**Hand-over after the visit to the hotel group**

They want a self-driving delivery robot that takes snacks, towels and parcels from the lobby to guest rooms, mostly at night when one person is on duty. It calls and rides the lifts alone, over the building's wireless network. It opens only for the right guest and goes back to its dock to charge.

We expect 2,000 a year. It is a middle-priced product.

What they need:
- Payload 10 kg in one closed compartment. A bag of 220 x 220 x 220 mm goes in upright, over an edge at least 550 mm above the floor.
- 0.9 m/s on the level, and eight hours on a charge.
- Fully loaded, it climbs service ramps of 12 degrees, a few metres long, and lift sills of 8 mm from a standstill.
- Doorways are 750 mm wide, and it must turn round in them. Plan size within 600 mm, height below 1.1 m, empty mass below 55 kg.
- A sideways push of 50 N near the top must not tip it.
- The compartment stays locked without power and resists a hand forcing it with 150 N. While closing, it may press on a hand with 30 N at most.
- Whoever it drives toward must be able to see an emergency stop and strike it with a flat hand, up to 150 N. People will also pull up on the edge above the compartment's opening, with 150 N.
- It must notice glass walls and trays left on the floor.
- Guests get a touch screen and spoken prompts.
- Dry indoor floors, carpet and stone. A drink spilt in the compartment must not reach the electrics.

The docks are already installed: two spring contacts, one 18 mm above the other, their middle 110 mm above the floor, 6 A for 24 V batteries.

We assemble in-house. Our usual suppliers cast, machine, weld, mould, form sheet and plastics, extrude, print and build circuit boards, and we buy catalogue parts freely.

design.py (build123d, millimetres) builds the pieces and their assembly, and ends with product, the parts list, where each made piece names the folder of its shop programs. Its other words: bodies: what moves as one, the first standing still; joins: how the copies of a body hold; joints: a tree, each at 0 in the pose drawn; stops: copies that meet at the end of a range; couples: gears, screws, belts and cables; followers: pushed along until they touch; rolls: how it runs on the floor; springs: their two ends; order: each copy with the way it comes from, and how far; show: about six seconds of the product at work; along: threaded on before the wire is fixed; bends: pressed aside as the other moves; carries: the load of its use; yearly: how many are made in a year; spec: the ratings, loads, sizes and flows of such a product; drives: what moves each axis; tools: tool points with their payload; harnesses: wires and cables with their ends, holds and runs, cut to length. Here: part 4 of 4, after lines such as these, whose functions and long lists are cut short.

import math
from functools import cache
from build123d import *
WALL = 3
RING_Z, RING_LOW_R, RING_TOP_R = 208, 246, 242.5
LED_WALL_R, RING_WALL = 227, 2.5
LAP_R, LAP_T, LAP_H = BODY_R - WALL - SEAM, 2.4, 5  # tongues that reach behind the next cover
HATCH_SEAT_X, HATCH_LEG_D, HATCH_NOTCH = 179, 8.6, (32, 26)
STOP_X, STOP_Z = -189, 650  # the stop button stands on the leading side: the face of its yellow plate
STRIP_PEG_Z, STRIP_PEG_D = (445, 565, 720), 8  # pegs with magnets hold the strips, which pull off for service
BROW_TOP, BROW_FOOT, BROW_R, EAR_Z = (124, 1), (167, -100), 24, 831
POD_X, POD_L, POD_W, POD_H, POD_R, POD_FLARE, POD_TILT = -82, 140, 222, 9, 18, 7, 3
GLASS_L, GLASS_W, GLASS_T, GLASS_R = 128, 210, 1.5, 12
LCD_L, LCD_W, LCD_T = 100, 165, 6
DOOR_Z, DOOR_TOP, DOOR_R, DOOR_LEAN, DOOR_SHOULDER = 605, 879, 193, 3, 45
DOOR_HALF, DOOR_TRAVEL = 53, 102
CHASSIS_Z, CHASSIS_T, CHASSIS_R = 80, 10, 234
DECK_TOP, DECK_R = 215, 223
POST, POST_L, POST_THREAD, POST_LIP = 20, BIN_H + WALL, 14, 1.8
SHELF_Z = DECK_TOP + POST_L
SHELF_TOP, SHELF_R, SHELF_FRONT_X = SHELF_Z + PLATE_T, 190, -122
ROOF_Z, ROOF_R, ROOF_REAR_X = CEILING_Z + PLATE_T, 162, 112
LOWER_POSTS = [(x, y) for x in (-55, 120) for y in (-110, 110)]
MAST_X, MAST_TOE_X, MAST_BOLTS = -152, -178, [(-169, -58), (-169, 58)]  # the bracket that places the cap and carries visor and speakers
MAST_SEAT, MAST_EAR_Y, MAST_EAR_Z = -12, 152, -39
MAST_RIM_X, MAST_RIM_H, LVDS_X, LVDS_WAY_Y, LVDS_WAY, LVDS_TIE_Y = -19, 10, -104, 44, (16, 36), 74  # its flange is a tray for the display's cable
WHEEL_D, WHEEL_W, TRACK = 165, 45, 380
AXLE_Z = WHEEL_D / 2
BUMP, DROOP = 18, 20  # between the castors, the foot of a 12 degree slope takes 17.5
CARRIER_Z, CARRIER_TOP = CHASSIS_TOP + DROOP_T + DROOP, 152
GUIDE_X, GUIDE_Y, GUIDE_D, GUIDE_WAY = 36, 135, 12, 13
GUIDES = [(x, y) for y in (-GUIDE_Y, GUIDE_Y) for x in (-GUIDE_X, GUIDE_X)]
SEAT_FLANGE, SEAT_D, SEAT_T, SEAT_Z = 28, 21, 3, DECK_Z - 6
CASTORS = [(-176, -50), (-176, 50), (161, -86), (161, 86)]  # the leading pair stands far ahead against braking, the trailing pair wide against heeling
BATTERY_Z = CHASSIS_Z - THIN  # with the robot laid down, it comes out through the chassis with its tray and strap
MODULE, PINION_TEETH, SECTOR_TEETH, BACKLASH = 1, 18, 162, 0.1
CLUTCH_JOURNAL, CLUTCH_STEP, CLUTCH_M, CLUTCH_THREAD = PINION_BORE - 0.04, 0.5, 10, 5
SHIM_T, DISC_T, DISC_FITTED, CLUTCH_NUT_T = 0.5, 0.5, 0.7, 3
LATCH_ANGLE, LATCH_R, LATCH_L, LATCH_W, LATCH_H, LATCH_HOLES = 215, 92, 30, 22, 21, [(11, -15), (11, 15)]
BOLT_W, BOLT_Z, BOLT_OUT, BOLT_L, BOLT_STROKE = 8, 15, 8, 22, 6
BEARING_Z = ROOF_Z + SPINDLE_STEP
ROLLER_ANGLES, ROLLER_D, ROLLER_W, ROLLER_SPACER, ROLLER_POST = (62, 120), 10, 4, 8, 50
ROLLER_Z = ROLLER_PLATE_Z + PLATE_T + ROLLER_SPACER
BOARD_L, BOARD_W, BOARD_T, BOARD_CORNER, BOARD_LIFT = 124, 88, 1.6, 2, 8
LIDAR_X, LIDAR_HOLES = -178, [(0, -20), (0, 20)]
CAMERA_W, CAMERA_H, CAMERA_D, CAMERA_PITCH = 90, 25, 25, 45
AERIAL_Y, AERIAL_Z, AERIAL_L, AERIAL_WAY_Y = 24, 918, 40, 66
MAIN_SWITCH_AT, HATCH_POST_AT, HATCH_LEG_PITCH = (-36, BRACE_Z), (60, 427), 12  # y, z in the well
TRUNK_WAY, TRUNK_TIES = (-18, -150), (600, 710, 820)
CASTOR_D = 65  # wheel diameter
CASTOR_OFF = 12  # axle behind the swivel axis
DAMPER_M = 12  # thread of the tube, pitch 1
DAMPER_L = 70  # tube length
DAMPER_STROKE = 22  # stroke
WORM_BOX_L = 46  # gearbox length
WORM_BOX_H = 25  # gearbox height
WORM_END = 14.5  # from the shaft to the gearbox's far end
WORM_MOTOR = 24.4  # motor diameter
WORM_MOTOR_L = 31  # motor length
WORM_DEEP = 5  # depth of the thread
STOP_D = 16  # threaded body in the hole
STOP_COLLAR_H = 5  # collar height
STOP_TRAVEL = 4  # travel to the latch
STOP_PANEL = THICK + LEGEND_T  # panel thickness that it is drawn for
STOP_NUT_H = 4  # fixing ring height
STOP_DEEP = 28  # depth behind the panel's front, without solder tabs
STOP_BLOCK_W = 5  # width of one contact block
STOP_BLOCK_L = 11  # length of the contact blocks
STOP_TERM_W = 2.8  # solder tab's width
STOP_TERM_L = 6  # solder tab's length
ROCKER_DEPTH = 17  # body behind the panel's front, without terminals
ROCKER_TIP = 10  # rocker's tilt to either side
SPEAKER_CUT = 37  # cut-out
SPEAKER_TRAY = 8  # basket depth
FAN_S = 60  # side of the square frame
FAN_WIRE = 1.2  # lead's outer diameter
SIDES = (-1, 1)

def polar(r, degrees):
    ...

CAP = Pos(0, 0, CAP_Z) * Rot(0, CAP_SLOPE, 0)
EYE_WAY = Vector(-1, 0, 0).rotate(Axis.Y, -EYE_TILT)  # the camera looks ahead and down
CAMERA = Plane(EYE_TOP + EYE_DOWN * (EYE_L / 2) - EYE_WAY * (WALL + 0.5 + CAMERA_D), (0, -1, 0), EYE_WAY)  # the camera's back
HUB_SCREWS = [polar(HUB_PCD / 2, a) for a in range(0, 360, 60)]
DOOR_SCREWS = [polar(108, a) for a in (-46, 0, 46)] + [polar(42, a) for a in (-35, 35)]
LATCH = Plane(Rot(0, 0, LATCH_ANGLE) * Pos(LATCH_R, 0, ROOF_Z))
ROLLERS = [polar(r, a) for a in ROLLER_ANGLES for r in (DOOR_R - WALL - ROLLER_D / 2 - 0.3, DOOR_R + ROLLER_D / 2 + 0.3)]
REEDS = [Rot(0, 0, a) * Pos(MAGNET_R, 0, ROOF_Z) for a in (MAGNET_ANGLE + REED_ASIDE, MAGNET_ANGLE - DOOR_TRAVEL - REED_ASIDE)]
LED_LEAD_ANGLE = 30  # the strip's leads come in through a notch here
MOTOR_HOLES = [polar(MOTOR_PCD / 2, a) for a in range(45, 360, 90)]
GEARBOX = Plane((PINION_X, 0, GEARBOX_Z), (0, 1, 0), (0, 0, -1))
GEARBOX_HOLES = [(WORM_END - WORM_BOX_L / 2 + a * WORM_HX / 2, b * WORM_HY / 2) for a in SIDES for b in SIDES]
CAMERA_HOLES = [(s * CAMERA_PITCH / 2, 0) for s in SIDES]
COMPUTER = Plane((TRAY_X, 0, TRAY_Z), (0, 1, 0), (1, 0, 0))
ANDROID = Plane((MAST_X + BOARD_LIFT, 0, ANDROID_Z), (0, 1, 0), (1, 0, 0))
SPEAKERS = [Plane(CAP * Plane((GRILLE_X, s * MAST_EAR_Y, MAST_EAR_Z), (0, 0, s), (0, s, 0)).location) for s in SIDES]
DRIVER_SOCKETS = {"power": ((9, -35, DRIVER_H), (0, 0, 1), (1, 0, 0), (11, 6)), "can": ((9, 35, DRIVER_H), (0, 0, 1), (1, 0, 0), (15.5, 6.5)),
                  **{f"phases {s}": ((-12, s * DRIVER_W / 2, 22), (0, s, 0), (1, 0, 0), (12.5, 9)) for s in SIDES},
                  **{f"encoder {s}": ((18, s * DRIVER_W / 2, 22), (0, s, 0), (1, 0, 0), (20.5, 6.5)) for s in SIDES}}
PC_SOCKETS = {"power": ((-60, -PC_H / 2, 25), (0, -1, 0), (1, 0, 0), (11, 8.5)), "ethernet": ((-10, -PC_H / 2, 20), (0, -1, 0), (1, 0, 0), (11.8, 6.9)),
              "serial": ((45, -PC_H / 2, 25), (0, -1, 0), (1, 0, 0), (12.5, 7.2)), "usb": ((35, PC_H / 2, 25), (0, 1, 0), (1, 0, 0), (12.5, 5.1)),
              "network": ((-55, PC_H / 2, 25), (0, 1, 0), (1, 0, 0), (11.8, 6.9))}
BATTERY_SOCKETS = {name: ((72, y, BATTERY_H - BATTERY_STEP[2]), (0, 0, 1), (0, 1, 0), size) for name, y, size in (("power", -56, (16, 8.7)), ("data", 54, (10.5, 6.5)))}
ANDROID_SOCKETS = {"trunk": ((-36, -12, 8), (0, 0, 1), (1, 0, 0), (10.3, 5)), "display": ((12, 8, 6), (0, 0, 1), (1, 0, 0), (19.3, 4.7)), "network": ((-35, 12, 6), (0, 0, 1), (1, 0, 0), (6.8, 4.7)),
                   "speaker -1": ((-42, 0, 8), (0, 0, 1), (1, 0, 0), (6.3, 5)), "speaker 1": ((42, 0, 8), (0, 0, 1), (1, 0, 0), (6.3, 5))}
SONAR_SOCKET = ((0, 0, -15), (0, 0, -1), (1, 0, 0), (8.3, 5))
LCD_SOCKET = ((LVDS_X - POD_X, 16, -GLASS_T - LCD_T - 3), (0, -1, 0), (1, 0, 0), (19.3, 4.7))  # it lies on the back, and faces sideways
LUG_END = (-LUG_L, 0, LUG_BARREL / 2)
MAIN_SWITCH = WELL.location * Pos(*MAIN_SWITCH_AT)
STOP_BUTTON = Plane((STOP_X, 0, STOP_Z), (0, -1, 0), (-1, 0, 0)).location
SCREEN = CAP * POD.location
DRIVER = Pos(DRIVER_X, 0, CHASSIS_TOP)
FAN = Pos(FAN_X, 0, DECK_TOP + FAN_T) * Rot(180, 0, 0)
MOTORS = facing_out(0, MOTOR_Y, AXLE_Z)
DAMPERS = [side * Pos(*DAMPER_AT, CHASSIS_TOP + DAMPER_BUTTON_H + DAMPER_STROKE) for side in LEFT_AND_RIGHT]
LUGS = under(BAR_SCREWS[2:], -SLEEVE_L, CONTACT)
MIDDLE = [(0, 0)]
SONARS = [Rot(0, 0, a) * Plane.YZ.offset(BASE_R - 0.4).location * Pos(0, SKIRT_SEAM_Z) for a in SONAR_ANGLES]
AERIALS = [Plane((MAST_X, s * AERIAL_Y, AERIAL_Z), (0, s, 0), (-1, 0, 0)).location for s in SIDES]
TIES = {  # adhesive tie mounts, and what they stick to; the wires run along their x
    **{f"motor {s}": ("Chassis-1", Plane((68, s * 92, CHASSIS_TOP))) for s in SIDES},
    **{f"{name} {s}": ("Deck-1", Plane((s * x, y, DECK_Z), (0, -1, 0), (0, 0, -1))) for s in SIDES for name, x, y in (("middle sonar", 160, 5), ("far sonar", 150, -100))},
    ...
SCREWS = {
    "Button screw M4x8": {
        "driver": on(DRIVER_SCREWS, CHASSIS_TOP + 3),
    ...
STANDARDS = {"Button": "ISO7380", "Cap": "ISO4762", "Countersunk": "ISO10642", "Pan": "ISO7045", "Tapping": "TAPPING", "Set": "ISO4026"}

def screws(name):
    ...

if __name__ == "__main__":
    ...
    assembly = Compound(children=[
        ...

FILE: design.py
        *screws("Button screw M4x10"),  # Button screw M4x10
        *screws("Button screw M4x12"),  # Button screw M4x12
        *screws("Button screw M4x14"),  # Button screw M4x14
        *screws("Button screw M4x20"),  # Button screw M4x20
        *screws("Button screw M5x10"),  # Button screw M5x10
        *screws("Button screw M5x12"),  # Button screw M5x12
        *screws("Button screw M5x16"),  # Button screw M5x16
        *screws("Button screw M5x35"),  # Button screw M5x35
        *screws("Button screw M6x8"),  # Button screw M6x8
        *screws("Button screw M6x16"),  # Button screw M6x16
        *screws("Button screw M6x20"),  # Button screw M6x20
        *screws("Cap screw M6x16"),  # Cap screw M6x16
        *screws("Countersunk screw M3x12"),  # Countersunk screw M3x12
        *screws("Countersunk screw M5x16"),  # Countersunk screw M5x16
        *screws("Pan screw M3x6"),  # Pan screw M3x6
        *screws("Pan screw M3x10"),  # Pan screw M3x10
        *screws("Pan screw M3x16"),  # Pan screw M3x16
        *screws("Tapping screw 3.5x9.5"),  # Tapping screw 3.5x9.5
        *screws("Tapping screw 4.2x13"),  # Tapping screw 4.2x13
        *screws("Tapping screw 4.2x38"),  # Tapping screw 4.2x38
        *screws("Set screw M3x4"),  # Set screw M3x4
    ])


# ---------------------------------------------------------------- the product
BLACK = "#0c0c0e plastic"
MADE = {
    ("ABS", "#eeeeec paint"): ["Lower skirt", "Upper skirt", "Front shell", "Rear shell", "Left cheek", "Right cheek"],
    ("ABS", "#eeeeec plastic"): ["Bin liner"],
    ("PC-ABS", BLACK): ["Shield", "Hatch", "Door", "Visor", "Cap", "Side strip"],
    ("PC-ABS V0", BLACK): ["Contact block"],
    ("PC", "#a9d0ff plastic"): ["Light ring"],
    ("ABS", "grey plastic"): ["Sonar window"],
    ("acetal (POM)", "white plastic"): ["Spring seat"],
    ("acrylic", "white plastic"): ["Lamp lens"],
    ("foam", "black foam"): ["Battery pad"],
    ("mild steel S235", "black paint"): ["Chassis"],
    ("mild steel S235", "zinc steel"): ["Door hanger", "Latch arm", "Battery tray", "Seam rail", "Seam stay", "Left cap stay", "Right cap stay", "Slot bracket", "Shield bracket", "Stop brace", "Button bracket"],
    ("steel DC01", "zinc steel"): ["Battery strap", "Contact bracket", "Cap bracket", "Camera bracket", "Gearbox bracket"],
    ("aluminium 6061-T6", "aluminium"): ["Deck", "Shelf", "Top plate", "Roller plate", "Computer tray", "Gear sector", "Pillar", "Door hub"],
    ("aluminium 6063-T6", "aluminium"): ["Post", "Wheel carrier"],
    ("hardened shaft steel", "chrome"): ["Guide rod"],
    ("stainless steel 303", "stainless steel"): ["Door spindle", "Clutch hub"],
    ("brass C360", "brass"): ["Pinion", "Contact sleeve"],
    ("brass C260", "nickel"): ["Contact bar"],
    ("spring steel", "blackened steel"): ["Spring"],
    ("FR4", "green plastic"): ["Power board", "Control board", "Lamp board"],
}


def tapped(points, d, top, depth, male=False):
    pitch = {3: 0.5, 4: 0.7, 5: 0.8, 6: 1, 10: 1, 12: 1, 16: 1}[d]
    return [{"male": male, "d": d, "pitch": pitch, "from": [x, y, top], "to": [x, y, top + depth]} for x, y in points]


def bought(name, material, finish, grams, **more):
    return {"bought": name, "material": material, "finish": finish, "grams": grams, **more}


HUB_MOTOR = "6.5 inch brushless hub servo motor 24 V 5 A, 5 N m, 10 N m peak, 180 rpm, with Hall sensors and 4096-count encoder"  # the peak is worked out for 10 A
CASTOR = "twin-wheel swivel castor, top plate 60 x 50, two wheels 65 x 16 rubber, trail 12, 80 high, 50 kg"
DAMPER = "oil damper M12 x 1 x 70, stroke 22, 50 N at 30 mm/s, with a return spring of 4 N"
DOOR_LATCH = "solenoid cabinet latch 12 V 4 W, sprung bolt 8 x 8, stroke 6, holds 500 N, with leads"
GEAR_MOTOR = "worm gear motor 12 V 60 rpm, 0.28 N m, 46 x 32, shaft 6 mm"
STOP = "mushroom emergency stop for a 16 mm hole in a 1 to 6 mm panel, head 30, latching, turn to reset, two NC contacts 3 A"
ROCKER = "snap-in rocker switch for a 23 mm hole in a 2.5 to 3.5 mm panel, on-off, 16 A"
SPEAKER = "full-range loudspeaker 40 x 40 x 18, 4 ohm, 3 W"
AXIAL_FAN = "axial fan 60 x 60 x 15, 12 V, 28 m3/h"
TOUCHSCREEN = "7 inch LVDS touch display 1024 x 600 with bonded cover glass, 12 V 3 W"
BOUGHT = {
    "Hub motor stator": bought(HUB_MOTOR, "steel", "steel", 1050, threads=tapped(MOTOR_HOLES, 6, 0, 8.5)),
    "Hub motor rotor": bought(HUB_MOTOR, "aluminium", "aluminium", 750),
    "Tyre": bought(HUB_MOTOR, "rubber", "black rubber", 400),
    "Castor plate": bought(CASTOR, "zinc steel", "zinc steel", 77),
    "Castor fork": bought(CASTOR, "zinc steel", "zinc steel", 105),
    "Castor wheel": bought(CASTOR, "rubber", "grey", 104),
    "Damper tube": bought(DAMPER, "steel", "nickel", 42, threads=tapped(MIDDLE, DAMPER_M, 0, DAMPER_L, True)),
    "Damper rod": bought(DAMPER, "steel", "chrome", 6),
    "Damper nut": bought("thin nut M12 x 1, 14 across flats, 4 thick", "zinc steel", "zinc steel", 2, threads=tapped(MIDDLE, DAMPER_M, 0, 4)),
    "Ring lug": bought("crimp ring lug M3 for 0.5 to 1.5 mm2", "tinned copper", "tin", 0.7),
    "Circlip": bought("shaft circlip DIN 471 12 x 1, groove 11.5 x 1.1", "spring steel", "blackened spring steel", 0.5, flexible=True),
    "Ball bush": bought("linear ball bush LM12LUU, 12 x 21 x 57, sealed", "bearing steel", "steel", 80),
    "Droop stop": bought("self-adhesive rubber washer 13 x 24 x 3", "rubber", "black rubber", 1.3),
    "Latch case": bought(DOOR_LATCH, "zinc steel", "zinc steel", 55),
    "Latch bolt": bought(DOOR_LATCH, "steel", "nickel", 11),
    "Clutch shim": bought("shim ring DIN 988 10 x 16 x 0.5", "steel", "steel", 0.5),
    "Disc spring": bought("disc spring DIN 2093 C, 20 x 10.2 x 0.5, 1.15 high when free, 254 N", "spring steel", "blackened spring steel", 0.9),
    "Clutch nut": bought("thin nut M10 x 1, 14 across flats, 3 thick, with locking patch", "zinc steel", "zinc steel", 2.2, threads=tapped(MIDDLE, CLUTCH_M, 0, CLUTCH_NUT_T)),
    "Lock washer": bought("spring lock washer M3, DIN 127 B, 3.1 x 6.2 x 0.8", "spring steel", "zinc steel", 0.13),
    "Bump stop": bought("rubber buffer 25 x 50, 70 Shore A, 60 N/mm, stud M6 x 18", "rubber", "black rubber", 38, threads=tapped(MIDDLE, 6, 0, -18, True)),
    "Door buffer": bought("rubber buffer 15 x 10, stud M4 cut to 5 long", "rubber", "black rubber", 4, threads=tapped(MIDDLE, 4, 0, -5, True)),
    "Battery": bought("LiFePO4 battery pack 24 V 30 Ah with protection board, thermistor, charge gauge on CAN and XT60 socket", "steel", "blue plastic", 6500),  # steel-cased cells in a plastic sleeve
    "Motor driver": bought("two-channel hub servo driver 24 V, set to 10 A a channel, CAN, 12 V enable input, shorts the windings without supply or enable", "aluminium", "black paint", 450),
    "Computer": bought("fanless navigation computer 24 V 25 W", "aluminium", "dark grey paint", 1500),
    "Lidar": bought("2D lidar 50 x 50 x 70, 270 degrees, Ethernet, 12 V 3.6 W", "pc", "black plastic", 130, threads=tapped(LIDAR_HOLES, 3, 0, 6)),
    "Depth camera": bought("stereo depth camera 90 x 25 x 25 with USB lead, 5 V 2.5 W", "aluminium", "dark grey paint", 100, threads=tapped(CAMERA_HOLES, 3, 0, 5)),
    "Sonar": bought("ultrasonic ranging module 40 kHz, 5 V 0.1 W, three-wire", "abs", "#6e7073 plastic", 14),
    "LED strip": bought("self-adhesive RGB LED strip 8 mm, 12 V 8 W", "polyimide", "white plastic", 30, flexible=True),
    "Reed switch": bought("flange-mount reed switch 23 x 15 x 6, normally open, with leads", "pbt", "black plastic", 4),
    "Screen board": bought("Android display computer 110 x 50 with Wi-Fi, 4G modem and amplifier, 12 V 5 W", "FR4", "green plastic", 55),
    "Aerial": bought("self-adhesive on-metal Wi-Fi and 4G aerial with U.FL lead", "abs", "black plastic", 10),
    "Touch glass": bought(TOUCHSCREEN, "glass", BLACK, 55),
    "Display": bought(TOUCHSCREEN, "glass", "#8fc4f5 plastic", 190),
    "Door gearbox": bought(GEAR_MOTOR, "zinc alloy", "zinc alloy", 95, threads=tapped(GEARBOX_HOLES, 3, 0, -WORM_DEEP)),
    "Door motor": bought(GEAR_MOTOR, "nickel steel", "nickel", 52),
    "Door motor tags": bought(GEAR_MOTOR, "brass", "brass", 0.22),
    "Door motor shaft": bought(GEAR_MOTOR, "steel", "steel", 8.6),
    "Stop button body": bought(STOP, "pa6", "yellow plastic", 10, threads=tapped(MIDDLE, STOP_D, -0.5, -11.5, True)),
    "Stop button head": bought(STOP, "pa6", "red plastic", 6),
    "Stop button nut": bought(STOP, "pa6", "grey plastic", 1.5, threads=tapped(MIDDLE, STOP_D, -STOP_PANEL, -STOP_NUT_H)),
    "Legend plate": bought("yellow legend plate 60 x 1 for a 16 mm mushroom button", "pc", "yellow plastic", 3),
    "Main switch": bought(ROCKER, "pa6", "black plastic", 6),
    "Main switch rocker": bought(ROCKER, "pc", "black plastic", 2.5),
    "Speaker frame": bought(SPEAKER, "zinc steel", "zinc steel", 27),
    "Speaker magnet": bought(SPEAKER, "hard ferrite", "black ferrite", 16),
    "Speaker cone": bought(SPEAKER, "paper", "black paper", 0.8, flexible=True),
    "Speaker terminals": bought(SPEAKER, "tinned brass on fibre board", "tin", 0.38),
    "Fan frame": bought(AXIAL_FAN, "pbt, glass-filled", "black plastic", 24.4),
    "Fan rotor": bought(AXIAL_FAN, "pbt, glass-filled, on a steel ring magnet", "dark grey plastic", 16.8),
    "Grommet": bought("rubber grommet for a 30 mm hole, 30 x 24, 5 mm panel", "rubber", "black rubber", 5, flexible=True),
    "Tie mount": bought("self-adhesive cable tie mount 19 x 19", "pa6", "white plastic", 1),
    "Board standoff": bought("brass board pillar M3, 8 high, with a stud of 6", "brass", "brass", 1.78, threads=tapped(MIDDLE, 3, 0, -6, True) + tapped(MIDDLE, 3, BOARD_LIFT, -6)),
    "Roller standoff": bought("brass hexagon pillar M4, 50 high, with a stud of 8", "brass", "brass", 18, threads=tapped(MIDDLE, 4, 0, -8, True) + tapped(MIDDLE, 4, ROLLER_POST, -8)),
    "Roller spacer": bought("spacer sleeve 3.2 x 5 x 8, brass", "brass", "brass", 0.8),
    "Slot nut": bought("T-slot nut for 20 x 20 profile, slot 6, M5, steel", "mild steel", "zinc steel", 2.4, threads=tapped(MIDDLE, 5, 0.9, -4.5)),
    "Washer M6": bought("heavy washer DIN 7349 M6, 6.4 x 17 x 3", "steel", "zinc steel", 4.6),
    "Spindle washer": bought("large washer DIN 9021 M5, 5.3 x 15 x 1.2", "steel", "zinc steel", 1.5),
    **{f"Door bearing {ring} ring": {"bought": "BEARING 6000"} for ring in ("inner", "outer")},
    **{f"Roller {ring} ring": {"bought": "BEARING 623"} for ring in ("inner", "outer")},
    "Magnet": {"bought": "MAGNET 6x3"},
    "Clinch standoff": {"bought": "STANDOFF M3x8"},
    "Clinch nut": {"bought": "CLINCH M3"},
    "Lock nut M5": {"bought": "ISO7040 M5"},
    "Nut M3": {"bought": "ISO4032 M3"},
    "Nut M6": {"bought": "ISO4032 M6"},
    "Washer M5": {"bought": "ISO7089 M5"},
    "Nylon washer": {"bought": "NYLON M4"},
    **{name: {"bought": f"{STANDARDS[name.split()[0]]} {name.split()[-1]}"} for name in SCREWS},
}

ABOVE, BELOW, FRONT, REAR = (0, 0, 1), (0, 0, -1), (-1, 0, 0), (1, 0, 0)
HANDS = {1: "left", 2: "right"}


def named(piece, first, last=None):
    return [f"{piece}-{k}" for k in range(first, (last or first) + 1)]


def put(names, way=None, travel=40, **more):
    step = {"put": [names] if isinstance(names, str) else names, **more}
    return {**step, "from": tuple(way), "travel": travel} if way else step


def group(name, way, travel, *steps):
    return [{"group": name, "steps": list(steps)}, put("@" + name, way, travel)]


def fasten(piece, what, part=slice(None)):
    """The steps that drive these screws, one for each direction."""
    listed = [(job, place) for job, places in SCREWS[piece].items() for place in places]
    ways = {}
    for k, place in [(k, place) for k, (job, place) in enumerate(listed, 1) if job == what][part]:
        ways.setdefault(tuple(round(c, 6) for c in Plane(place).z_dir), []).append(f"{piece}-{k}")
    return [put(names, way, float(piece.split("x")[-1]) + 12) for way, names in ways.items()]


def mount(name):
    return f"Tie mount-{list(TIES).index(name) + 1}"


def stick_mounts(on_copy):
    return [put(mount(name), plane.z_dir) for name, (host, plane) in TIES.items() if host == on_copy]


def wheel_unit(k):
    return group(f"{HANDS[k]} wheel unit", ABOVE, 220,
                 put(f"Wheel carrier-{k}"), put(named("Ball bush", 2 * k - 1, 2 * k), ABOVE, 60),
                 put([f"Hub motor stator-{k}", f"Hub motor rotor-{k}", f"Tyre-{k}"], (0, SIDES[k - 1], 0)), *fasten("Cap screw M6x16", "motors", slice(4 * k - 4, 4 * k)),
                 put([f"Damper tube-{k}", f"Damper rod-{k}"], ABOVE, 80), put(f"Damper nut-{k}", ABOVE, 60))


def strip_magnets(k):
    return named("Magnet", 3 * k + 3, 3 * k + 5)


CAP_WAY = Plane(CAP).z_dir
ORDER = [
    put("Chassis-1"),
    *[put([f"Castor {part}-{k}" for part in ("plate", "fork", "wheel")], BELOW) for k in range(1, 5)], *fasten("Button screw M6x8", "castors"),
    put(named("Guide rod", 1, 4), ABOVE), put(named("Droop stop", 1, 4), ABOVE, 130), *wheel_unit(1), *wheel_unit(2),
    put(named("Washer M6", 1, 4), BELOW), *fasten("Button screw M6x16", "guides"),  # tightened with the carriers on the rods
    put(named("Spring", 1, 4), ABOVE, 80), put(named("Spring seat", 1, 4), ABOVE), put(named("Circlip", 1, 4), ABOVE),
    *stick_mounts("Chassis-1"),
    put("Motor driver-1", ABOVE, 130), *fasten("Button screw M4x8", "driver"),
    put(named("Pillar", 1, 4), ABOVE, 130), *fasten("Button screw M6x20", "pillars"),
    put("Lower skirt-1", BELOW, 160), *fasten("Button screw M4x8", "skirt"),
    {"group": "contacts", "steps": [
        put("Contact block-1"), put(named("Contact sleeve", 1, 4), REAR), put(named("Contact bar", 1, 2), FRONT), *fasten("Countersunk screw M3x12", "bars"),
        put(named("Ring lug", 1, 2), REAR), put(named("Lock washer", 1, 4), REAR), put(named("Nut M3", 1, 4), REAR),
        put("Contact bracket-1", REAR), *fasten("Tapping screw 3.5x9.5", "block")]},
    put("@contacts", path=[[20, 0, 0], [0, 0, 140]]), *fasten("Button screw M4x8", "contacts"),
    *[step for k in range(1, 7) for step in group(f"sonar {k}", ABOVE, 80, put(f"Sonar window-{k}"), put(f"Sonar-{k}", -Plane(SONARS[k - 1]).z_dir))],
    *group("deck", ABOVE, 60,
           put("Deck-1"), put(named("Grommet", 1, 4), ABOVE), put(named("Bump stop", 1, 2), BELOW), *stick_mounts("Deck-1"),
           put(named("Post", 1, 4), ABOVE), *fasten("Button screw M5x16", "lower posts"), put("Lidar-1", ABOVE), *fasten("Pan screw M3x10", "lidar")),
    *fasten("Button screw M6x16", "deck"), put(named("Nut M6", 1, 2), ABOVE),
    put(["Fan frame-1", "Fan rotor-1"], ABOVE), *fasten("Button screw M4x20", "fan"),
    put(named("Board standoff", 1, 8), ABOVE), put("Power board-1", ABOVE), put("Control board-1", ABOVE), *fasten("Pan screw M3x6", "boards"),
    *group("strap", BELOW, 130, put("Battery strap-1"), put("Battery pad-1", BELOW, 130)),
    put("Battery-1", BELOW, 130), put("Battery tray-1", BELOW, 60), *fasten("Button screw M5x12", "battery"),
    put("Upper skirt-1", ABOVE, 400), put("LED strip-1", in_place="wound"),
    put("Light ring-1", ABOVE), put("Light ring-2", ABOVE), *fasten("Button screw M4x10", "ring"),
    put(named("Slot bracket", 1, 2), ABOVE), *fasten("Button screw M4x8", "slot brackets"),
    put(["Slot nut-1", "Slot nut-3"], ABOVE, 230), put(["Slot nut-2", "Slot nut-4"], ABOVE, 100),
    put("Computer tray-1", FRONT), *fasten("Button screw M5x10", "tray"), put("Computer-1", REAR), *fasten("Button screw M4x8", "computer"),
    put(["Slot nut-5", "Slot nut-7"], ABOVE, 150), put(["Slot nut-6", "Slot nut-8"], ABOVE, 120),
    put("Stop brace-1", REAR), put(named("Washer M5", 1, 4), REAR), *fasten("Button screw M5x10", "brace"), *stick_mounts("Stop brace-1"),
    *group("shelf", ABOVE, 140,
           put("Shelf-1"), put("Grommet-5", ABOVE), *stick_mounts("Shelf-1"), put(named("Seam stay", 1, 2), BELOW), put(named("Seam rail", 1, 2), ABOVE), *fasten("Button screw M4x14", "rails"),
           put("Shield bracket-1", BELOW), *fasten("Button screw M4x8", "shield bracket"),
           put(named("Roller standoff", 1, 3), ABOVE), put("Roller plate-1", ABOVE, 180), *fasten("Button screw M4x10", "roller plate"), put(named("Roller spacer", 1, 4), ABOVE),
           *[put([f"Roller inner ring-{k}", f"Roller outer ring-{k}"], ABOVE) for k in range(1, 5)], *fasten("Pan screw M3x16", "rollers"),
           put(named("Post", 5, 8), ABOVE, 80), *fasten("Button screw M5x16", "upper posts")),
    *fasten("Countersunk screw M5x16", "shelf"),
    put("Bin liner-1", ABOVE, 340), put(named("Nylon washer", 1, 4), ABOVE), *fasten("Button screw M4x8", "bin"), *stick_mounts("Bin liner-1"), *stick_mounts("Post-5"),
    *group("top plate", ABOVE, 40,
           put("Top plate-1"), put(named("Clinch standoff", 1, 2), BELOW), put("Lamp lens-1", BELOW), put("Lamp board-1", ABOVE), *fasten("Pan screw M3x6", "lamp"),
           put("Grommet-6", ABOVE), *stick_mounts("Top plate-1"), put(named("Door buffer", 1, 2), ABOVE), put(named("Reed switch", 1, 2), ABOVE), *fasten("Pan screw M3x6", "reeds"),
           put(["Latch case-1", "Latch bolt-1"], ABOVE), *fasten("Pan screw M3x6", "latch")),
    *fasten("Countersunk screw M5x16", "top plate"),

    *group("door", ABOVE, 300,
           put("Door hub-1"), *[put([f"Door bearing inner ring-{k}", f"Door bearing outer ring-{k}"], BELOW) for k in (2, 1)], put("Door spindle-1", BELOW),
           put("Door hanger-1", BELOW), put("Gear sector-1", ABOVE), put("Magnet-5", ABOVE), put("Latch arm-1", ABOVE), *fasten("Pan screw M3x16", "hub"),
           put("Door-1", ABOVE, 300), *fasten("Pan screw M3x6", "door")),
    *fasten("Button screw M5x35", "spindle"), put("Spindle washer-1", ABOVE), put("Lock nut M5-1", ABOVE),
    *group("camera", FRONT, 60, put("Camera bracket-1"), put("Depth camera-1", EYE_WAY), *fasten("Pan screw M3x6", "camera")), *fasten("Button screw M4x8", "camera"),
    *group("stop button", FRONT, 80,
           put("Button bracket-1"), put("Legend plate-1", FRONT), put(["Stop button body-1", "Stop button head-1"], FRONT, 80), put("Stop button nut-1", REAR)),
    *fasten("Button screw M4x8", "button bracket"),
    {"group": "door drive", "steps": [
        put(["Door gearbox-1", "Door motor-1", "Door motor tags-1", "Door motor shaft-1"]), put("Gearbox bracket-1", BELOW), *fasten("Pan screw M3x6", "gearbox"),
        *group("clutch", BELOW, 40, put("Clutch hub-1"), *[put(name, BELOW) for name in ("Pinion-1", "Clutch shim-1", "Disc spring-1", "Disc spring-2", "Clutch nut-1")]),
        *fasten("Set screw M3x4", "clutch")]},
    put("@door drive", path=[[-3, 0, 0], [0, 0, 50]]), *fasten("Button screw M4x8", "gearbox"),
    *group("cap bracket", ABOVE, 80,
           put("Cap bracket-1"), *[put(named("Clinch nut", 4 * k - 3, 4 * k), (0, -SIDES[k - 1], 0), 20) for k in HANDS],
           put(named("Clinch standoff", 3, 6), FRONT), put("Screen board-1", REAR, 20), *fasten("Pan screw M3x6", "screen board"),
           *stick_mounts("Cap bracket-1"), put(named("Aerial", 1, 2), FRONT), *[put([f"Speaker {part}-{k}" for part in ("frame", "magnet", "cone", "terminals")], (0, SIDES[k - 1], 0)) for k in HANDS], *fasten("Pan screw M3x6", "speakers")),
    *fasten("Button screw M4x8", "cap bracket"),
    *group("shield", REAR, 90, put("Shield-1"), put(["Main switch-1", "Main switch rocker-1"], REAR, 70), put(named("Magnet", 1, 2), REAR)),
    *fasten("Button screw M4x8", "well"), *fasten("Tapping screw 4.2x13", "shield"),
    put("Front shell-1", FRONT, 260), *fasten("Button screw M4x8", "front shell"), *fasten("Button screw M4x8", "slot"),
    put("Visor-1", FRONT, 140), *fasten("Tapping screw 4.2x38", "visor"),
    put("Rear shell-1", REAR, 260), put(["Left cheek-1", "Right cheek-1"], path=[[0, 0, LAP_H + 1], [220, 0, 0]]), *fasten("Button screw M4x8", "rear shells"),
    {"group": "cap", "steps": [
        put("Cap-1"), put(["Touch glass-1", "Display-1"], Plane(SCREEN).z_dir), put(["Left cap stay-1", "Right cap stay-1"], -CAP_WAY, 60), *fasten("Tapping screw 4.2x13", "cap")]},
    put("@cap", path=[tuple(CAP_WAY * 5), (0, 0, 190)]), *fasten("Button screw M4x12", "cap stays"),
    *[step for (k, hand), s in zip(HANDS.items(), SIDES) for step in group(f"{hand} strip", (0, s, 0), 50, put(f"Side strip-{k}"), put(strip_magnets(k), (0, -s, 0)))],
    *group("hatch", REAR, 70, put("Hatch-1"), put(named("Magnet", 3, 4), FRONT)),
]


def joint(name, carrier, at, axis, kind="hinge", **more):
    return {"name": name, "type": kind, "on": carrier, "moves": name, "at": tuple(at), "axis": tuple(axis), **more}


BODIES = {
    "frame": ["Chassis-1"],
    "door": ["Door-1", "Door hub-1", "Door hanger-1", "Gear sector-1", "Latch arm-1", "Magnet-5", *named("Door bearing outer ring", 1, 2),
             *named("Pan screw M3x16", 1, len(HUB_SCREWS)), *named("Pan screw M3x6", 1, len(DOOR_SCREWS))],
    "latch": ["Latch bolt-1"],
    "pinion": ["Pinion-1", "Clutch hub-1", "Clutch shim-1", *named("Disc spring", 1, 2), "Clutch nut-1", "Door motor shaft-1", "Set screw M3x4-1"],
    "hatch": ["Hatch-1", *named("Magnet", 3, 4)],
    "stop button": ["Stop button head-1"],
    "main switch": ["Main switch rocker-1"],
    "fan": ["Fan rotor-1"],
}
JOINTS = [
    joint("door", "frame", (0, 0, BEARING_Z + 8), ABOVE, range=[-DOOR_TRAVEL, 0], after={"latch": BOLT_STROKE}),
    joint("latch", "frame", LATCH.offset(BOLT_Z).origin, LATCH.x_dir, "slide", range=[0, BOLT_STROKE]),
    joint("pinion", "frame", GEARBOX.origin, ABOVE),
    joint("hatch", "frame", (HATCH_SEAT_X, *HATCH_POST_AT), REAR, "slide", range=[0, 60], loose=True),  # it pulls off its magnets
    joint("stop button", "frame", STOP_BUTTON.position, REAR, "slide", range=[0, STOP_TRAVEL]),
    joint("main switch", "frame", MAIN_SWITCH.position, (0, -1, 0), range=[0, 2 * ROCKER_TIP]),
    joint("fan", "frame", FAN.position, ABOVE),
]
STOPS = [{"joint": "door", "at": at, "between": ["Door-1", f"Door buffer-{k}"]} for k, at in ((1, 0), (2, -DOOR_TRAVEL))]
for k, hand in HANDS.items():
    side = SIDES[k - 1]
    BODIES[f"{hand} carrier"] = [f"Wheel carrier-{k}", f"Hub motor stator-{k}", f"Damper tube-{k}", f"Damper nut-{k}", *named("Ball bush", 2 * k - 1, 2 * k), *named("Cap screw M6x16", 4 * k - 3, 4 * k)]
    BODIES[f"{hand} damper"] = [f"Damper rod-{k}"]
    BODIES[f"{hand} wheel"] = [f"Hub motor rotor-{k}", f"Tyre-{k}"]
    JOINTS += [joint(f"{hand} carrier", "frame", (GUIDE_X, side * GUIDE_Y, CARRIER_TOP), ABOVE, "slide", range=[-DROOP, BUMP]),
               joint(f"{hand} damper", f"{hand} carrier", DAMPERS[k - 1].position, ABOVE, "slide", range=[0, DAMPER_STROKE]),
               joint(f"{hand} wheel", f"{hand} carrier", (0, side * TRACK / 2, AXLE_Z), (0, 1, 0))]
    STOPS += [{"joint": f"{hand} carrier", "at": at, "between": pair}
              for at, pair in ((BUMP, [f"Ball bush-{2 * k}", f"Spring seat-{2 * k}"]), (-DROOP, [f"Wheel carrier-{k}", f"Droop stop-{2 * k}"]))]
for k, ((x, y), roller) in enumerate(zip(CASTORS, ROLLERS), 1):
    BODIES |= {f"castor {k}": [f"Castor fork-{k}"], f"castor wheel {k}": [f"Castor wheel-{k}"], f"roller {k}": [f"Roller outer ring-{k}"]}
    JOINTS += [joint(f"castor {k}", "frame", (x, y, CHASSIS_Z), ABOVE), joint(f"castor wheel {k}", f"castor {k}", (x + CASTOR_OFF, y, CASTOR_D / 2), (0, 1, 0)), joint(f"roller {k}", "frame", (*roller, ROLLER_Z), ABOVE)]

# ---------------------------------------------------------------- wiring
# Rails: 24 V from the battery, 15 A fuse, main switch. From it VMOTOR through the relay to the motor driver (10 A, 15 A peak),
# and AUX24 through a 5 A fuse to the computer (1.1 A) and the 12 V converter (3 A). 12 V feeds lidar, screen, lights, fan and door;
# the control board makes 5 V (0.5 A) for the sonars and 3.3 V for its logic. The dock charges at 6 A through a 7.5 A fuse and a diode.
# The frame is tied to ground at one point, a pillar of the power board.
# Hub motors, their Hall sensors and encoders: motor driver, by their own leads; it takes its orders over CAN.
# Door motor (H-bridge), latch, reed switches, lamp and screen: control board, by the trunk. Sonars, light ring and fan: control board.
# The trunk ends in plugs; door motor, latch and each reed switch have a plug of their own on the lamp board.
# Lidar and depth camera: computer, by Ethernet and USB. A second Ethernet cable, in the trunk, joins it to the screen board's Wi-Fi and 4G.
# The stop button's first contact drops the relay and the precharge; its second cuts the motor driver's enable input and, behind a diode, the door drive.
# The controller switches the precharge (FILL), and then the relay (RUN) together with the enable; in reset all three are off.
# The control board reads the battery's gauge over CAN, and the voltages of battery, dock and VMOTOR, which shows a welded relay.
LINK_NETS = ["+12V", "+12V", "GND", "GND", "VSENSE", "DOCK", "RUN", "FILL", "MSENSE"]
SCREEN_NETS = ["HEAD12", "GND", "SCREEN_TX", "SCREEN_RX"]
HEAD_NETS = ["OPEN", "GND", "SHUT", "GND", "HEAD12", "LATCH", "DOOR_A", "DOOR_B", "HEAD12", "LAMP"]
TRUNK_NETS = SCREEN_NETS + HEAD_NETS
RING_NETS = ["+12V", "RED", "GREEN", "BLUE"]
CAN_NETS, SERIAL_NETS = ["CANH", "CANL", "GND"], ["PC_TX", "PC_RX", "GND"]
DRIVER_NETS = [*CAN_NETS, "ENABLE", "GND"]
SONAR_NETS = {first: [net for k in range(first, first + 3) for net in ("SONAR5", f"ECHO{k}", "GND")] for first in (1, 4)}
SUPPLIES = ("BAT", "FUSED", "+24V", "VMOTOR", "AUX24", "CHARGE", "+12V", "HEAD12", "SONAR5", "HALL5")


def power(ref):
    return {"board": "Power board-1", "ref": ref}


def control(ref):
    return {"board": "Control board-1", "ref": ref}


def lamp(ref):
    return {"board": "Lamp board-1", "ref": ref}


def end(copy, by, place, at, out, row=(1, 0, 0), size=None, **more):
    """An end on a copy, given in the coordinates of its piece."""
    frame = Plane(place) if isinstance(place, Location) else place
    at, out, row = (frame.from_local_coords(Vector(v)) for v in (at, out, row))
    return {"on": copy, "by": by, "at": tuple(at), "out": tuple(out - frame.origin), "row": tuple(row - frame.origin), **more}


def tie(name, bundle):
    plane = TIES[name][1]
    return {"tie": mount(name), "at": tuple(plane.offset(4.5 + bundle / 2).origin), "along": tuple(plane.x_dir)}


def roof_tape(x, y, along):
    return {"tape": {"by": "tape", "on": "Top plate-1", "at": (x, y, ROOF_Z + 1.2), "along": along}}


def on_tray(x, y, z=4):
    """A point over the cap bracket's flange, x beyond the display cable's tie."""
    return tuple((CAP * Pos(LVDS_X + x, y, MAST_SEAT + z)).position)


def wires(nets, a, b, size, amps, first=1):
    """One wire a net, from pin first of a to pin 1 of b onward."""
    colours = ["black" if net == "GND" else "red" if net in SUPPLIES else ("yellow", "green", "blue", "white", "orange", "grey")[k % 6] for k, net in enumerate(nets)]
    return [[net, f"{a}.{first + k}", f"{b}.{1 + k}", f"{size} {colours[k]}", amps] for k, net in enumerate(nets)]


def lead(name, after, a, b, way, nets=(), size="AWG26", amps=0.05, cover="twisted", holds=None, cable=None):
    """A harness without branches."""
    run = ["a", *way, "b"]
    contents = {"runs": [run], "cables": [{**cable, "from": "a", "to": "b"}]} if cable else {"runs": [{"via": run, "cover": cover}], "wires": wires(nets, "a", "b", size, amps)}
    return {"name": name, "after": after, "ends": {"a": a, "b": b}, "holds": holds or {}, **contents}


def motor_harness(k):
    s = SIDES[k - 1]
    sensing = ["HALL5", "GND", "HALL_U", "HALL_V", "HALL_W", "ENC_A", "ENC_B"]
    return {"name": f"{HANDS[k].title()} motor", "after": "Motor driver-1",
            "ends": {"motor": end(f"Hub motor stator-{k}", "lead", MOTORS[k - 1], (0, 0, -3), BELOW, pitch=1),
                     "phases": end("Motor driver-1", "JST VH 3", DRIVER, *DRIVER_SOCKETS[f"phases {s}"]), "encoder": end("Motor driver-1", "JST XH 7", DRIVER, *DRIVER_SOCKETS[f"encoder {s}"])},
            "holds": {"tie": tie(f"motor {s}", 7), "fork": {"at": (108, s * 90, 106), "along": REAR}},
            "runs": [{"via": ["motor", 122, [-3, s * 122, 88], [10, s * 100, 104], "tie", 42, "fork"], "cover": "braid"}, ["fork", 60, [142, s * 86, 110], "phases"], ["fork", 100, [166, s * 92, 115], "encoder"]],
            "wires": wires("UVW", "motor", "phases", "AWG18 silicone", 5) + wires(sensing, "motor", "encoder", "AWG28 silicone", 0.05, 4)}


def sonar_harness(name, s, first, ref, way, holds):
    """Three sonars on the side s of x. The way leads down through a grommet to the first fork."""
    order = ("far", "middle", "near")[::s]
    x, y = way[-1][:2]
    return {"name": name, "after": "Control board-1",
            "ends": {"board": control(ref) | {"keyed": "each lead reaches its own socket only"}, **{key: end(f"Sonar-{k}", "JST PH 3", SONARS[k - 1], *SONAR_SOCKET) for k, key in enumerate(order, first)}},
            "holds": {**holds, "fork": {"at": (x, y, 194), "along": BELOW}, "first": tie(f"middle sonar {s}", 3), "second": tie(f"far sonar {s}", 2.2)},
            "runs": [["board", *way, "fork"], ["fork", 135, [s * 158, 105, 158], [s * 151, 145, 148], "near"], ["fork", 82, [s * 156, 42, 184], "first"],
                     ["first", 125, [s * 175, -22, 185], [s * 208, -2, 150], "middle"], ["first", 108, "second", 100, [s * 150, -128, 186], [s * 151, -148, 154], "far"]],
            "wires": [wire for k, key in enumerate(order) for wire in wires(SONAR_NETS[first][3 * k:3 * k + 3], "board", key, "AWG26", 0.02, 3 * k + 1)]}


def post_tie(side, z, bundle):
    return {"tie": "Post-3", "at": tuple(Vector(*LOWER_POSTS[2], z) + Vector(side) * ((POST + bundle) / 2)), "along": ABOVE}


STOP_TABS = {str(k): tuple((STOP_BUTTON * Pos(a * STOP_BLOCK_W / 2, b * (STOP_BLOCK_L / 2 - 0.8 * STOP_TERM_W), -STOP_DEEP - STOP_TERM_L)).position)
             for k, (a, b) in enumerate(((a, b) for a in SIDES for b in SIDES), 1)}
LIDAR = Pos(LIDAR_X, 0, DECK_TOP)
HARNESSES = [
    *map(motor_harness, HANDS),
    # The battery's two leads hang in a loop, so that it is unplugged after it has been drawn out under the chassis
    lead("Battery", "@strap", end("Battery-1", "XT60", Pos(0, 0, BATTERY_Z), *BATTERY_SOCKETS["power"]), power("J1"),
         [380, [95, -56, 202], [121, -56, 170], [146, -56, 132], [172, -56, 165], [172, -56, 205], [172, -56, 235], [168, -60, 275], [148, -68, 290]], ["GND", "BAT"], "AWG14 silicone", 13, "braid"),
    lead("Battery data", "@strap", end("Battery-1", "JST XH 3", Pos(0, 0, BATTERY_Z), *BATTERY_SOCKETS["data"]), control("J10"),
         [350, [94, 54, 190], [118, 54, 165], [140, 54, 132], [164, 52, 165], [165, 50, 205], [165, 50, 235], [145, 55, 275]], CAN_NETS),
    lead("Driver supply", "Control board-1", end("Motor driver-1", "XT30", DRIVER, *DRIVER_SOCKETS["power"]), power("J3") | {"keyed": "a female socket; the charge inlet is male"},
         [208, [172, -44, 200], [172, -44, 240], [153, -46, 276]], ["GND", "VMOTOR"], "AWG16 silicone", 10),
    lead("CAN", "Control board-1", end("Motor driver-1", "JST XH 5", DRIVER, *DRIVER_SOCKETS["can"]), control("J3"), [200, [174, 43, 200], [174, 43, 232], [154, 36, 262]], DRIVER_NETS),
    lead("Board link", "Control board-1", power("J7"), control("J1"), [100, [72, 0, 268]], LINK_NETS, "AWG22", 1, "braid"),
    lead("Fan", "Control board-1", end("Fan frame-1", "lead", FAN, (14, -FAN_S / 2, FAN_WIRE), (0, -1, 0), pitch=FAN_WIRE), control("J8"), [80, [-2, 44, 236], [16, 34, 256]], ["+12V", "FAN"], amps=0.12),
    lead("Lidar supply", "Control board-1", end("Lidar-1", "lead", LIDAR, (25, -17, 8), REAR, (0, 1, 0), pitch=1.5), power("J6"),
         [88, [-115, -34, 223], "tie", 135, [-20, -47, 228], [13, -43, 256]], ["+12V", "GND"], "AWG22", 0.3, holds={"tie": tie("lidar", 3.4)}),
    sonar_harness("Rear sonars", 1, 1, "J4", [120, [152, 54, 262], [172, 56, 232], [172, 56, 212]], {}),
    sonar_harness("Front sonars", -1, 4, "J6", [110, [10, 70, 256], [-22, 70, 228], "deck", 125, [-118, 70, 234], [-135, 70, 216]], {"deck": tie("front sonars", 3.6)}),
    # The charging leads are screwed to the contacts on the bench; their plug is led up through the deck later
    {"name": "Charge", "after": "Ring lug-2",
     "ends": {"board": power("J4") | {"keyed": "a male socket; the driver's is female", "after": "Control board-1"},
              **{key: end(f"Contact sleeve-{k + 2}", "ring M3", LUGS[k - 1], LUG_END, FRONT, ABOVE, drawn=f"Ring lug-{k}") for k, key in enumerate(("minus", "plus"), 1)}},
     "holds": {"tie": tie("charge", 4.8) | {"after": "Control board-1"}, "fork": {"at": (-200, -8, 114), "along": (1, -0.3, 0.3)}},
     "runs": [{"via": ["board", 125, [8, -78, 270], [-20, -78, 232], "tie", 252, [-116, -73, 236], [-135, -70, 216], [-138, -66, 180], "fork"], "cover": "twisted"},
              ["fork", 45, [-226, 1, 104], "minus"], ["fork", 45, [-226, 1, 117], "plus"]],
     "wires": wires(["GND"], "board", "minus", "AWG18 silicone", 6) + wires(["CHARGE"], "board", "plus", "AWG18 silicone", 6, 2)},
    lead("Light ring", "LED strip-1", end("LED strip-1", "lead", Rot(0, 0, LED_LEAD_ANGLE), (LED_WALL_R, 0, RING_Z + 5), FRONT, (0, 1, 0), pitch=1.5), control("J5"),
         [125, [*polar(203, LED_LEAD_ANGLE), 214], [*polar(186, LED_LEAD_ANGLE), 234], [147, 84, 260]], RING_NETS, "AWG22", 0.7),
    lead("Computer supply", "Computer-1", end("Computer-1", "pluggable 5.08 2", COMPUTER, *PC_SOCKETS["power"]), power("J5"), [105, [-8, -60, 277]], ["AUX24", "GND"], "AWG20", 1.1),
    lead("Computer serial", "Computer-1", end("Computer-1", "pluggable 3.81 3", COMPUTER, *PC_SOCKETS["serial"]), control("J7"), [115, [-8, 47, 275]], SERIAL_NETS),
    lead("Lidar data", "Computer-1", end("Lidar-1", "lead", LIDAR, (25, -6, 14), REAR, (0, 1, 0)), end("Computer-1", "RJ45", COMPUTER, *PC_SOCKETS["ethernet"]),
         [55, "tie", 115, [-62, -9, 245]], holds={"tie": tie("lidar data", 4.6)}, cable={"kind": "Cat5e patch cable", "d": 4.5, "amps": 0.05}),
    lead("Open switch", "Latch case-1", end("Reed switch-1", "lead", REEDS[0], (0, -11.5, 2.5), (0, -1, 0), pitch=1.2), lamp("J2"),
         [53, [-22, -62, 873], "tape", 55, [-38, -96, 884], [-28, -100, 894]], HEAD_NETS[:2], amps=0.01, holds=roof_tape(-36, -80, (0.4, 1, 0))),
    lead("Shut switch", "Latch case-1", end("Reed switch-2", "lead", REEDS[1], (0, 11.5, 2.5), (0, 1, 0), pitch=1.2), lamp("J3"),
         [72, [-56, -38, 873], "tape", 85, [-45, -94, 882], [-36, -102, 897], [-18, -102, 899]], HEAD_NETS[2:4], amps=0.01, holds=roof_tape(-52, -74, (-0.3, 1, 0))),
    {"name": "Door drive", "after": "@door drive",
     "ends": {"latch": end("Latch case-1", "lead", LATCH, (LATCH_L - 6, LATCH_W / 2, 10), (0, 1, 0), pitch=1.5), "latch plug": lamp("J4"), "motor plug": lamp("J5"),
              "motor": end("Door motor tags-1", "solder", GEARBOX, (WORM_END - WORM_BOX_L - WORM_MOTOR_L - 8, 0, -WORM_BOX_H / 2), FRONT, (0, 1, 0), pitch=0.66 * WORM_MOTOR)},
     "holds": {"tie": tie("door leads", 3.2)},
     "runs": [["latch", 58, [-72, -102, 879], "tie"], ["motor", 78, [-84, -100, 896], "tie"], ["tie", 70, [-24, -109, 888], [-8, -106, 897], "latch plug"], ["tie", 80, [-16, -112, 886], [4, -107, 897], "motor plug"]],
     "wires": wires(HEAD_NETS[4:6], "latch", "latch plug", "AWG26", 0.35) + wires(HEAD_NETS[6:8], "motor", "motor plug", "AWG24", 0.4)},
    {"name": "Trunk", "after": "@cap bracket",
     "ends": {"board": control("J2"), "lamp": lamp("J1"), "screen": end("Screen board-1", "JST PH 4", ANDROID, *ANDROID_SOCKETS["trunk"]),
              "computer": end("Computer-1", "RJ45", COMPUTER, *PC_SOCKETS["network"]), "network": end("Screen board-1", "JST GH 4", ANDROID, *ANDROID_SOCKETS["network"])},
     "holds": {"t1": post_tie(FRONT, 325, 6.3), "t2": post_tie(FRONT, 458, 6.3), "join": {"at": (*TRUNK_WAY, 524), "along": ABOVE},
               **{f"t{k}": tie(f"trunk {z}", 7.6) for k, z in enumerate(TRUNK_TIES, 3)}, "fork": {"at": (-26, -140, 888), "along": (-1, 1, 0.7)}, "head": tie("head", 5.5)},
     "runs": [{"via": ["board", 190, [112, 0, 276], [120, -50, 296], [110, -100, 300], "t1", 135, "t2", 160, [45, -130, 492], "join", 85, [*TRUNK_WAY, 550], "t3", 112, "t4", 112, "t5", 85, [*TRUNK_WAY, 858], [*TRUNK_WAY, 874], "fork"], "cover": "braid"},
              ["fork", 55, [-22, -125, 903], "lamp"], ["fork", 57, "head"], ["head", 115, [-108, -90, 884], [-122, -52, 897], "screen"],
              ["computer", 145, [-20, -80, 504], [-19, -122, 490], "join"], ["head", 130, [-104, -98, 896], [-118, -60, 921], "network"]],
     "cables": [{"kind": "two-pair Cat5e cable", "d": 3.5, "from": "computer", "to": "network", "amps": 0.05}],
     "wires": wires(SCREEN_NETS, "board", "screen", "AWG24", 0.7) + wires(HEAD_NETS, "board", "lamp", "AWG26", 0.4, len(SCREEN_NETS) + 1)},
    lead("Camera", "@cap bracket", end("Depth camera-1", "lead", CAMERA, (34, -CAMERA_H / 2, 12), (0, -1, 0)), end("Computer-1", "USB-A", COMPUTER, *PC_SOCKETS["usb"]),
         [135, "high", 147, "low", 148, [-132, -41, 548], [-116, -32, 518], "shelf", 80, [-52, 31, 518]], holds={key: tie(f"camera {key}", 3.6) for key in ("high", "low", "shelf")}, cable={"kind": "USB cable", "d": 3.5, "amps": 0.5}),
    *[lead(f"{hand.title()} speaker", "@cap bracket", end(f"Speaker terminals-{k}", "solder", SPEAKERS[k - 1], (0, 0.8 - SPEAKER_CUT / 2, -SPEAKER_TRAY - 1.25), (0, -1, 0), pitch=6),
           end("Screen board-1", "JST PH 2", ANDROID, *ANDROID_SOCKETS[f"speaker {s}"], keyed="each lead reaches its own socket only"), [125, [-128, s * 128, 909], [-118, s * 62, 910]], ["SPK+", "SPK-"], amps=0.8)
      for (k, hand), s in zip(HANDS.items(), SIDES)],
    *[lead(f"{hand.title()} aerial", "@cap bracket", end(f"Aerial-{k}", "lead", AERIALS[k - 1], (AERIAL_L / 2, 0, 7.5), REAR, (0, 1, 0)),
           end("Screen board-1", "U.FL", ANDROID, (s * 48, 12, BOARD_T), ABOVE, (0, 1, 0), exit=(0, s, 0)), [50, [MAST_X + 1, s * AERIAL_WAY_Y, AERIAL_Z]], cable={"kind": "coax", "d": 1.13, "amps": 0.01})
      for (k, hand), s in zip(HANDS.items(), SIDES)],
    lead("Main switch", "@shield", end("Main switch-1", "spade 6.3", MAIN_SWITCH, (0, 0, -ROCKER_DEPTH - 2), BELOW, (0, 1, 0), pitch=7), power("J2") | {"keyed": "a female socket; the battery's is male"},
         [145, [92, -48, 420], [96, -82, 396], "tie", 110], ["FUSED", "+24V"], "AWG14 silicone", 13, "braid", {"tie": post_tie((0, 1, 0), 345, 8)}),
    {"name": "Stop button", "after": "@stop button",
     "ends": {"button": end("Stop button body-1", "solder", STOP_BUTTON, (0, 0, -STOP_DEEP - STOP_TERM_L), BELOW, pins=STOP_TABS), "relay": power("J8"), "door": control("J9")},
     "holds": {**{key: tie(f"stop {key}", 5) for key in ("bin", "front", "rear", "brace")}, "fork": {"at": (102, -12, 310), "along": BELOW}},
     "runs": [{"via": ["button", 95, [-130, 14, 640], "bin", 140, [-132, 44, 546], [-114, 52, 522], "front", 144, "rear", 147, [134, 20, 500], "brace", 127, "fork"], "cover": "braid"},
              ["fork", 90, "relay"], ["fork", 90, "door"]],
     "wires": [["COIL", "button.1", "relay.1", "AWG22 yellow", 0.02], ["AUX24", "button.2", "relay.3", "AWG22 red", 0.02], ["HEAD12", "button.3", "door.1", "AWG24 red", 0.4], ["STOP12", "button.4", "door.2", "AWG24 blue", 0.4]]},
    # The display's cable is held near both plugs. The loop between lies in the bracket's tray, and lets the cap be held clear for plugging
    lead("Display", "@cap bracket", end("Screen board-1", "JST GH 14", ANDROID, *ANDROID_SOCKETS["display"]), end("Display-1", "JST GH 14", SCREEN, *LCD_SOCKET),
         [85, on_tray(0, LVDS_WAY_Y, -3), "tie", 260, on_tray(24, LVDS_TIE_Y + 26), on_tray(48, LVDS_TIE_Y), on_tray(48, -20), on_tray(24, -44), "tape", 26.5],
         holds={"tie": tie("display", 4), "tape": {"by": "tape", "on": "Display-1", "at": tuple((SCREEN * Pos(LVDS_X - POD_X, -14, -GLASS_T - LCD_T - 2.5)).position), "along": (0, 1, 0), "after": "Right cap stay-1"}},
         cable={"kind": "screened twisted-pair LVDS cable", "d": 4, "amps": 0.25}),
]

product = {
    "name": "Hotel delivery robot",
    "yearly": 2000,
    "pieces": {**{name: {"folder": name.lower().replace(" ", "_"), "material": material, "finish": finish} for (material, finish), names in MADE.items() for name in names}, **BOUGHT},
    "bodies": BODIES,
    "joins": [
        *[[bush, f"Wheel carrier-{k}", "glue"] for k in HANDS for bush in named("Ball bush", 2 * k - 1, 2 * k)],
        *[[stop, "Chassis-1", "glue"] for stop in named("Droop stop", 1, 4)],
        *[[ring, "Door hub-1", "press"] for ring in named("Door bearing outer ring", 1, 2)],
        *[[name, "Top plate-1", "press"] for name in named("Clinch standoff", 1, 2)],
        *[[name, "Cap bracket-1", "press"] for name in named("Clinch standoff", 3, 6) + named("Clinch nut", 1, 8)],
        ["Magnet-5", "Gear sector-1", "glue"],
        *[[f"Magnet-{k}", "Shield-1" if k < 3 else "Hatch-1", "glue"] for k in range(1, 5)],
        *[[f"Sonar-{k}", f"Sonar window-{k}", "glue"] for k in range(1, 7)],
        *[[window, "Lower skirt-1", "glue"] for window in named("Sonar window", 1, 6)],
        *[[magnet, f"Side strip-{k}", "glue"] for k in HANDS for magnet in strip_magnets(k)],
        *[[magnet, f"Seam {'rail' if z > SHELF_Z else 'stay'}-{k}", "magnet"] for k in HANDS for magnet, z in zip(strip_magnets(k), STRIP_PEG_Z)],
        ["Touch glass-1", "Cap-1", "glue"], ["Lamp lens-1", "Top plate-1", "glue"], ["LED strip-1", "Upper skirt-1", "glue"], ["Battery pad-1", "Battery strap-1", "glue"],  # acrylic tape
        *[[aerial, "Cap bracket-1", "glue"] for aerial in named("Aerial", 1, 2)],
        *[[mount(name), host, "glue"] for name, (host, _) in TIES.items()],
        ["Main switch-1", "Shield-1", "snap"],
    ],
    "joints": JOINTS,
    "stops": STOPS,
    "couples": [{"follows": "pinion", "drive": "door", "ratio": -SECTOR_TEETH / PINION_TEETH, "between": ["Pinion-1", "Gear sector-1"]}],
    "followers": [{"joint": f"{hand} damper", "between": [f"Damper rod-{k}", "Chassis-1"], "toward": -1} for k, hand in HANDS.items()],
    "bends": [[f"Bump stop-{k}", f"Wheel carrier-{k}"] for k in HANDS],
    "springs": [{"copy": f"Spring-{k + 1}", "from": [f"{HANDS[k // 2 + 1]} carrier", [*at, CARRIER_TOP]], "to": ["frame", [*at, SEAT_Z - SEAT_T]]} for k, at in enumerate(GUIDES)],
    "rolls": {"along": [1, 0, 0], "wheels": [[f"{hand} wheel", f"Tyre-{k}"] for k, hand in HANDS.items()] + [[f"castor wheel {k}", f"Castor wheel-{k}"] for k in range(1, 5)]},
    "drives": [
        *[{"joint": f"{hand} wheel", "by": [f"Hub motor stator-{k}", f"Hub motor rotor-{k}"], "rated": 5, "peak": 10, "speed": 625} for k, hand in HANDS.items()],  # 0.9 m/s; laden, a slope of 12 degrees takes 5.1 N m
        {"joint": "door", "by": ["Door gearbox-1", "Door motor shaft-1"], "rated": 2.3, "peak": 4, "speed": 40},  # 0.28 N m and 60 rpm through 9 : 1; the clutch sets the peak
        {"joint": "latch", "by": ["Latch case-1", "Latch bolt-1"], "rated": 3, "peak": 5, "speed": 100},
    ],
    "tools": [{"on": "Bin liner-1", "at": [20, 0, SHELF_TOP + WALL], "payload_kg": 10}],
    "carries": [{"on": ["Bin liner-1"], "newtons": 100}],
    "spec": {"size": [500, 500, 970], "grams": 47000, "volts": 24, "watts": 75, "run_hours": 8,
             "loads": [{"joint": "door", "newton_metres": 29}, {"on": "Cap-1", "newtons": 150, "way": ABOVE, "at": [BROW_TOP[0], 0, DOOR_TOP + 5]},  # a hand forces the door or lifts the brow
                       {"on": "Stop button body-1", "newtons": 150, "way": REAR, "at": [STOP_X - STOP_COLLAR_H, 0, STOP_Z]}]},  # or slaps the stop
    "harnesses": HARNESSES,
    "order": ORDER,
    "show": [
        {"move": {"latch": BOLT_STROKE}, "seconds": 0.1},
        {"move": {"door": -DOOR_TRAVEL}, "seconds": 2.6},
        {"move": {"latch": 0}, "seconds": 0.1},
        {"move": {"roll": -300}, "seconds": 0.8},
        {"move": {"roll": -340, "left carrier": 10, "right carrier": 10}, "seconds": 0.2},
        {"move": {"roll": -380, "left carrier": 0, "right carrier": 0}, "seconds": 0.2},
        {"move": {"roll": -600}, "seconds": 0.6},
        {"move": {"latch": BOLT_STROKE}, "seconds": 0.1},
        {"move": {"door": 0}, "seconds": 2.6},
        {"move": {"latch": 0}, "seconds": 0.1},
        {"light": True, "seconds": 0.5},
    ],
}
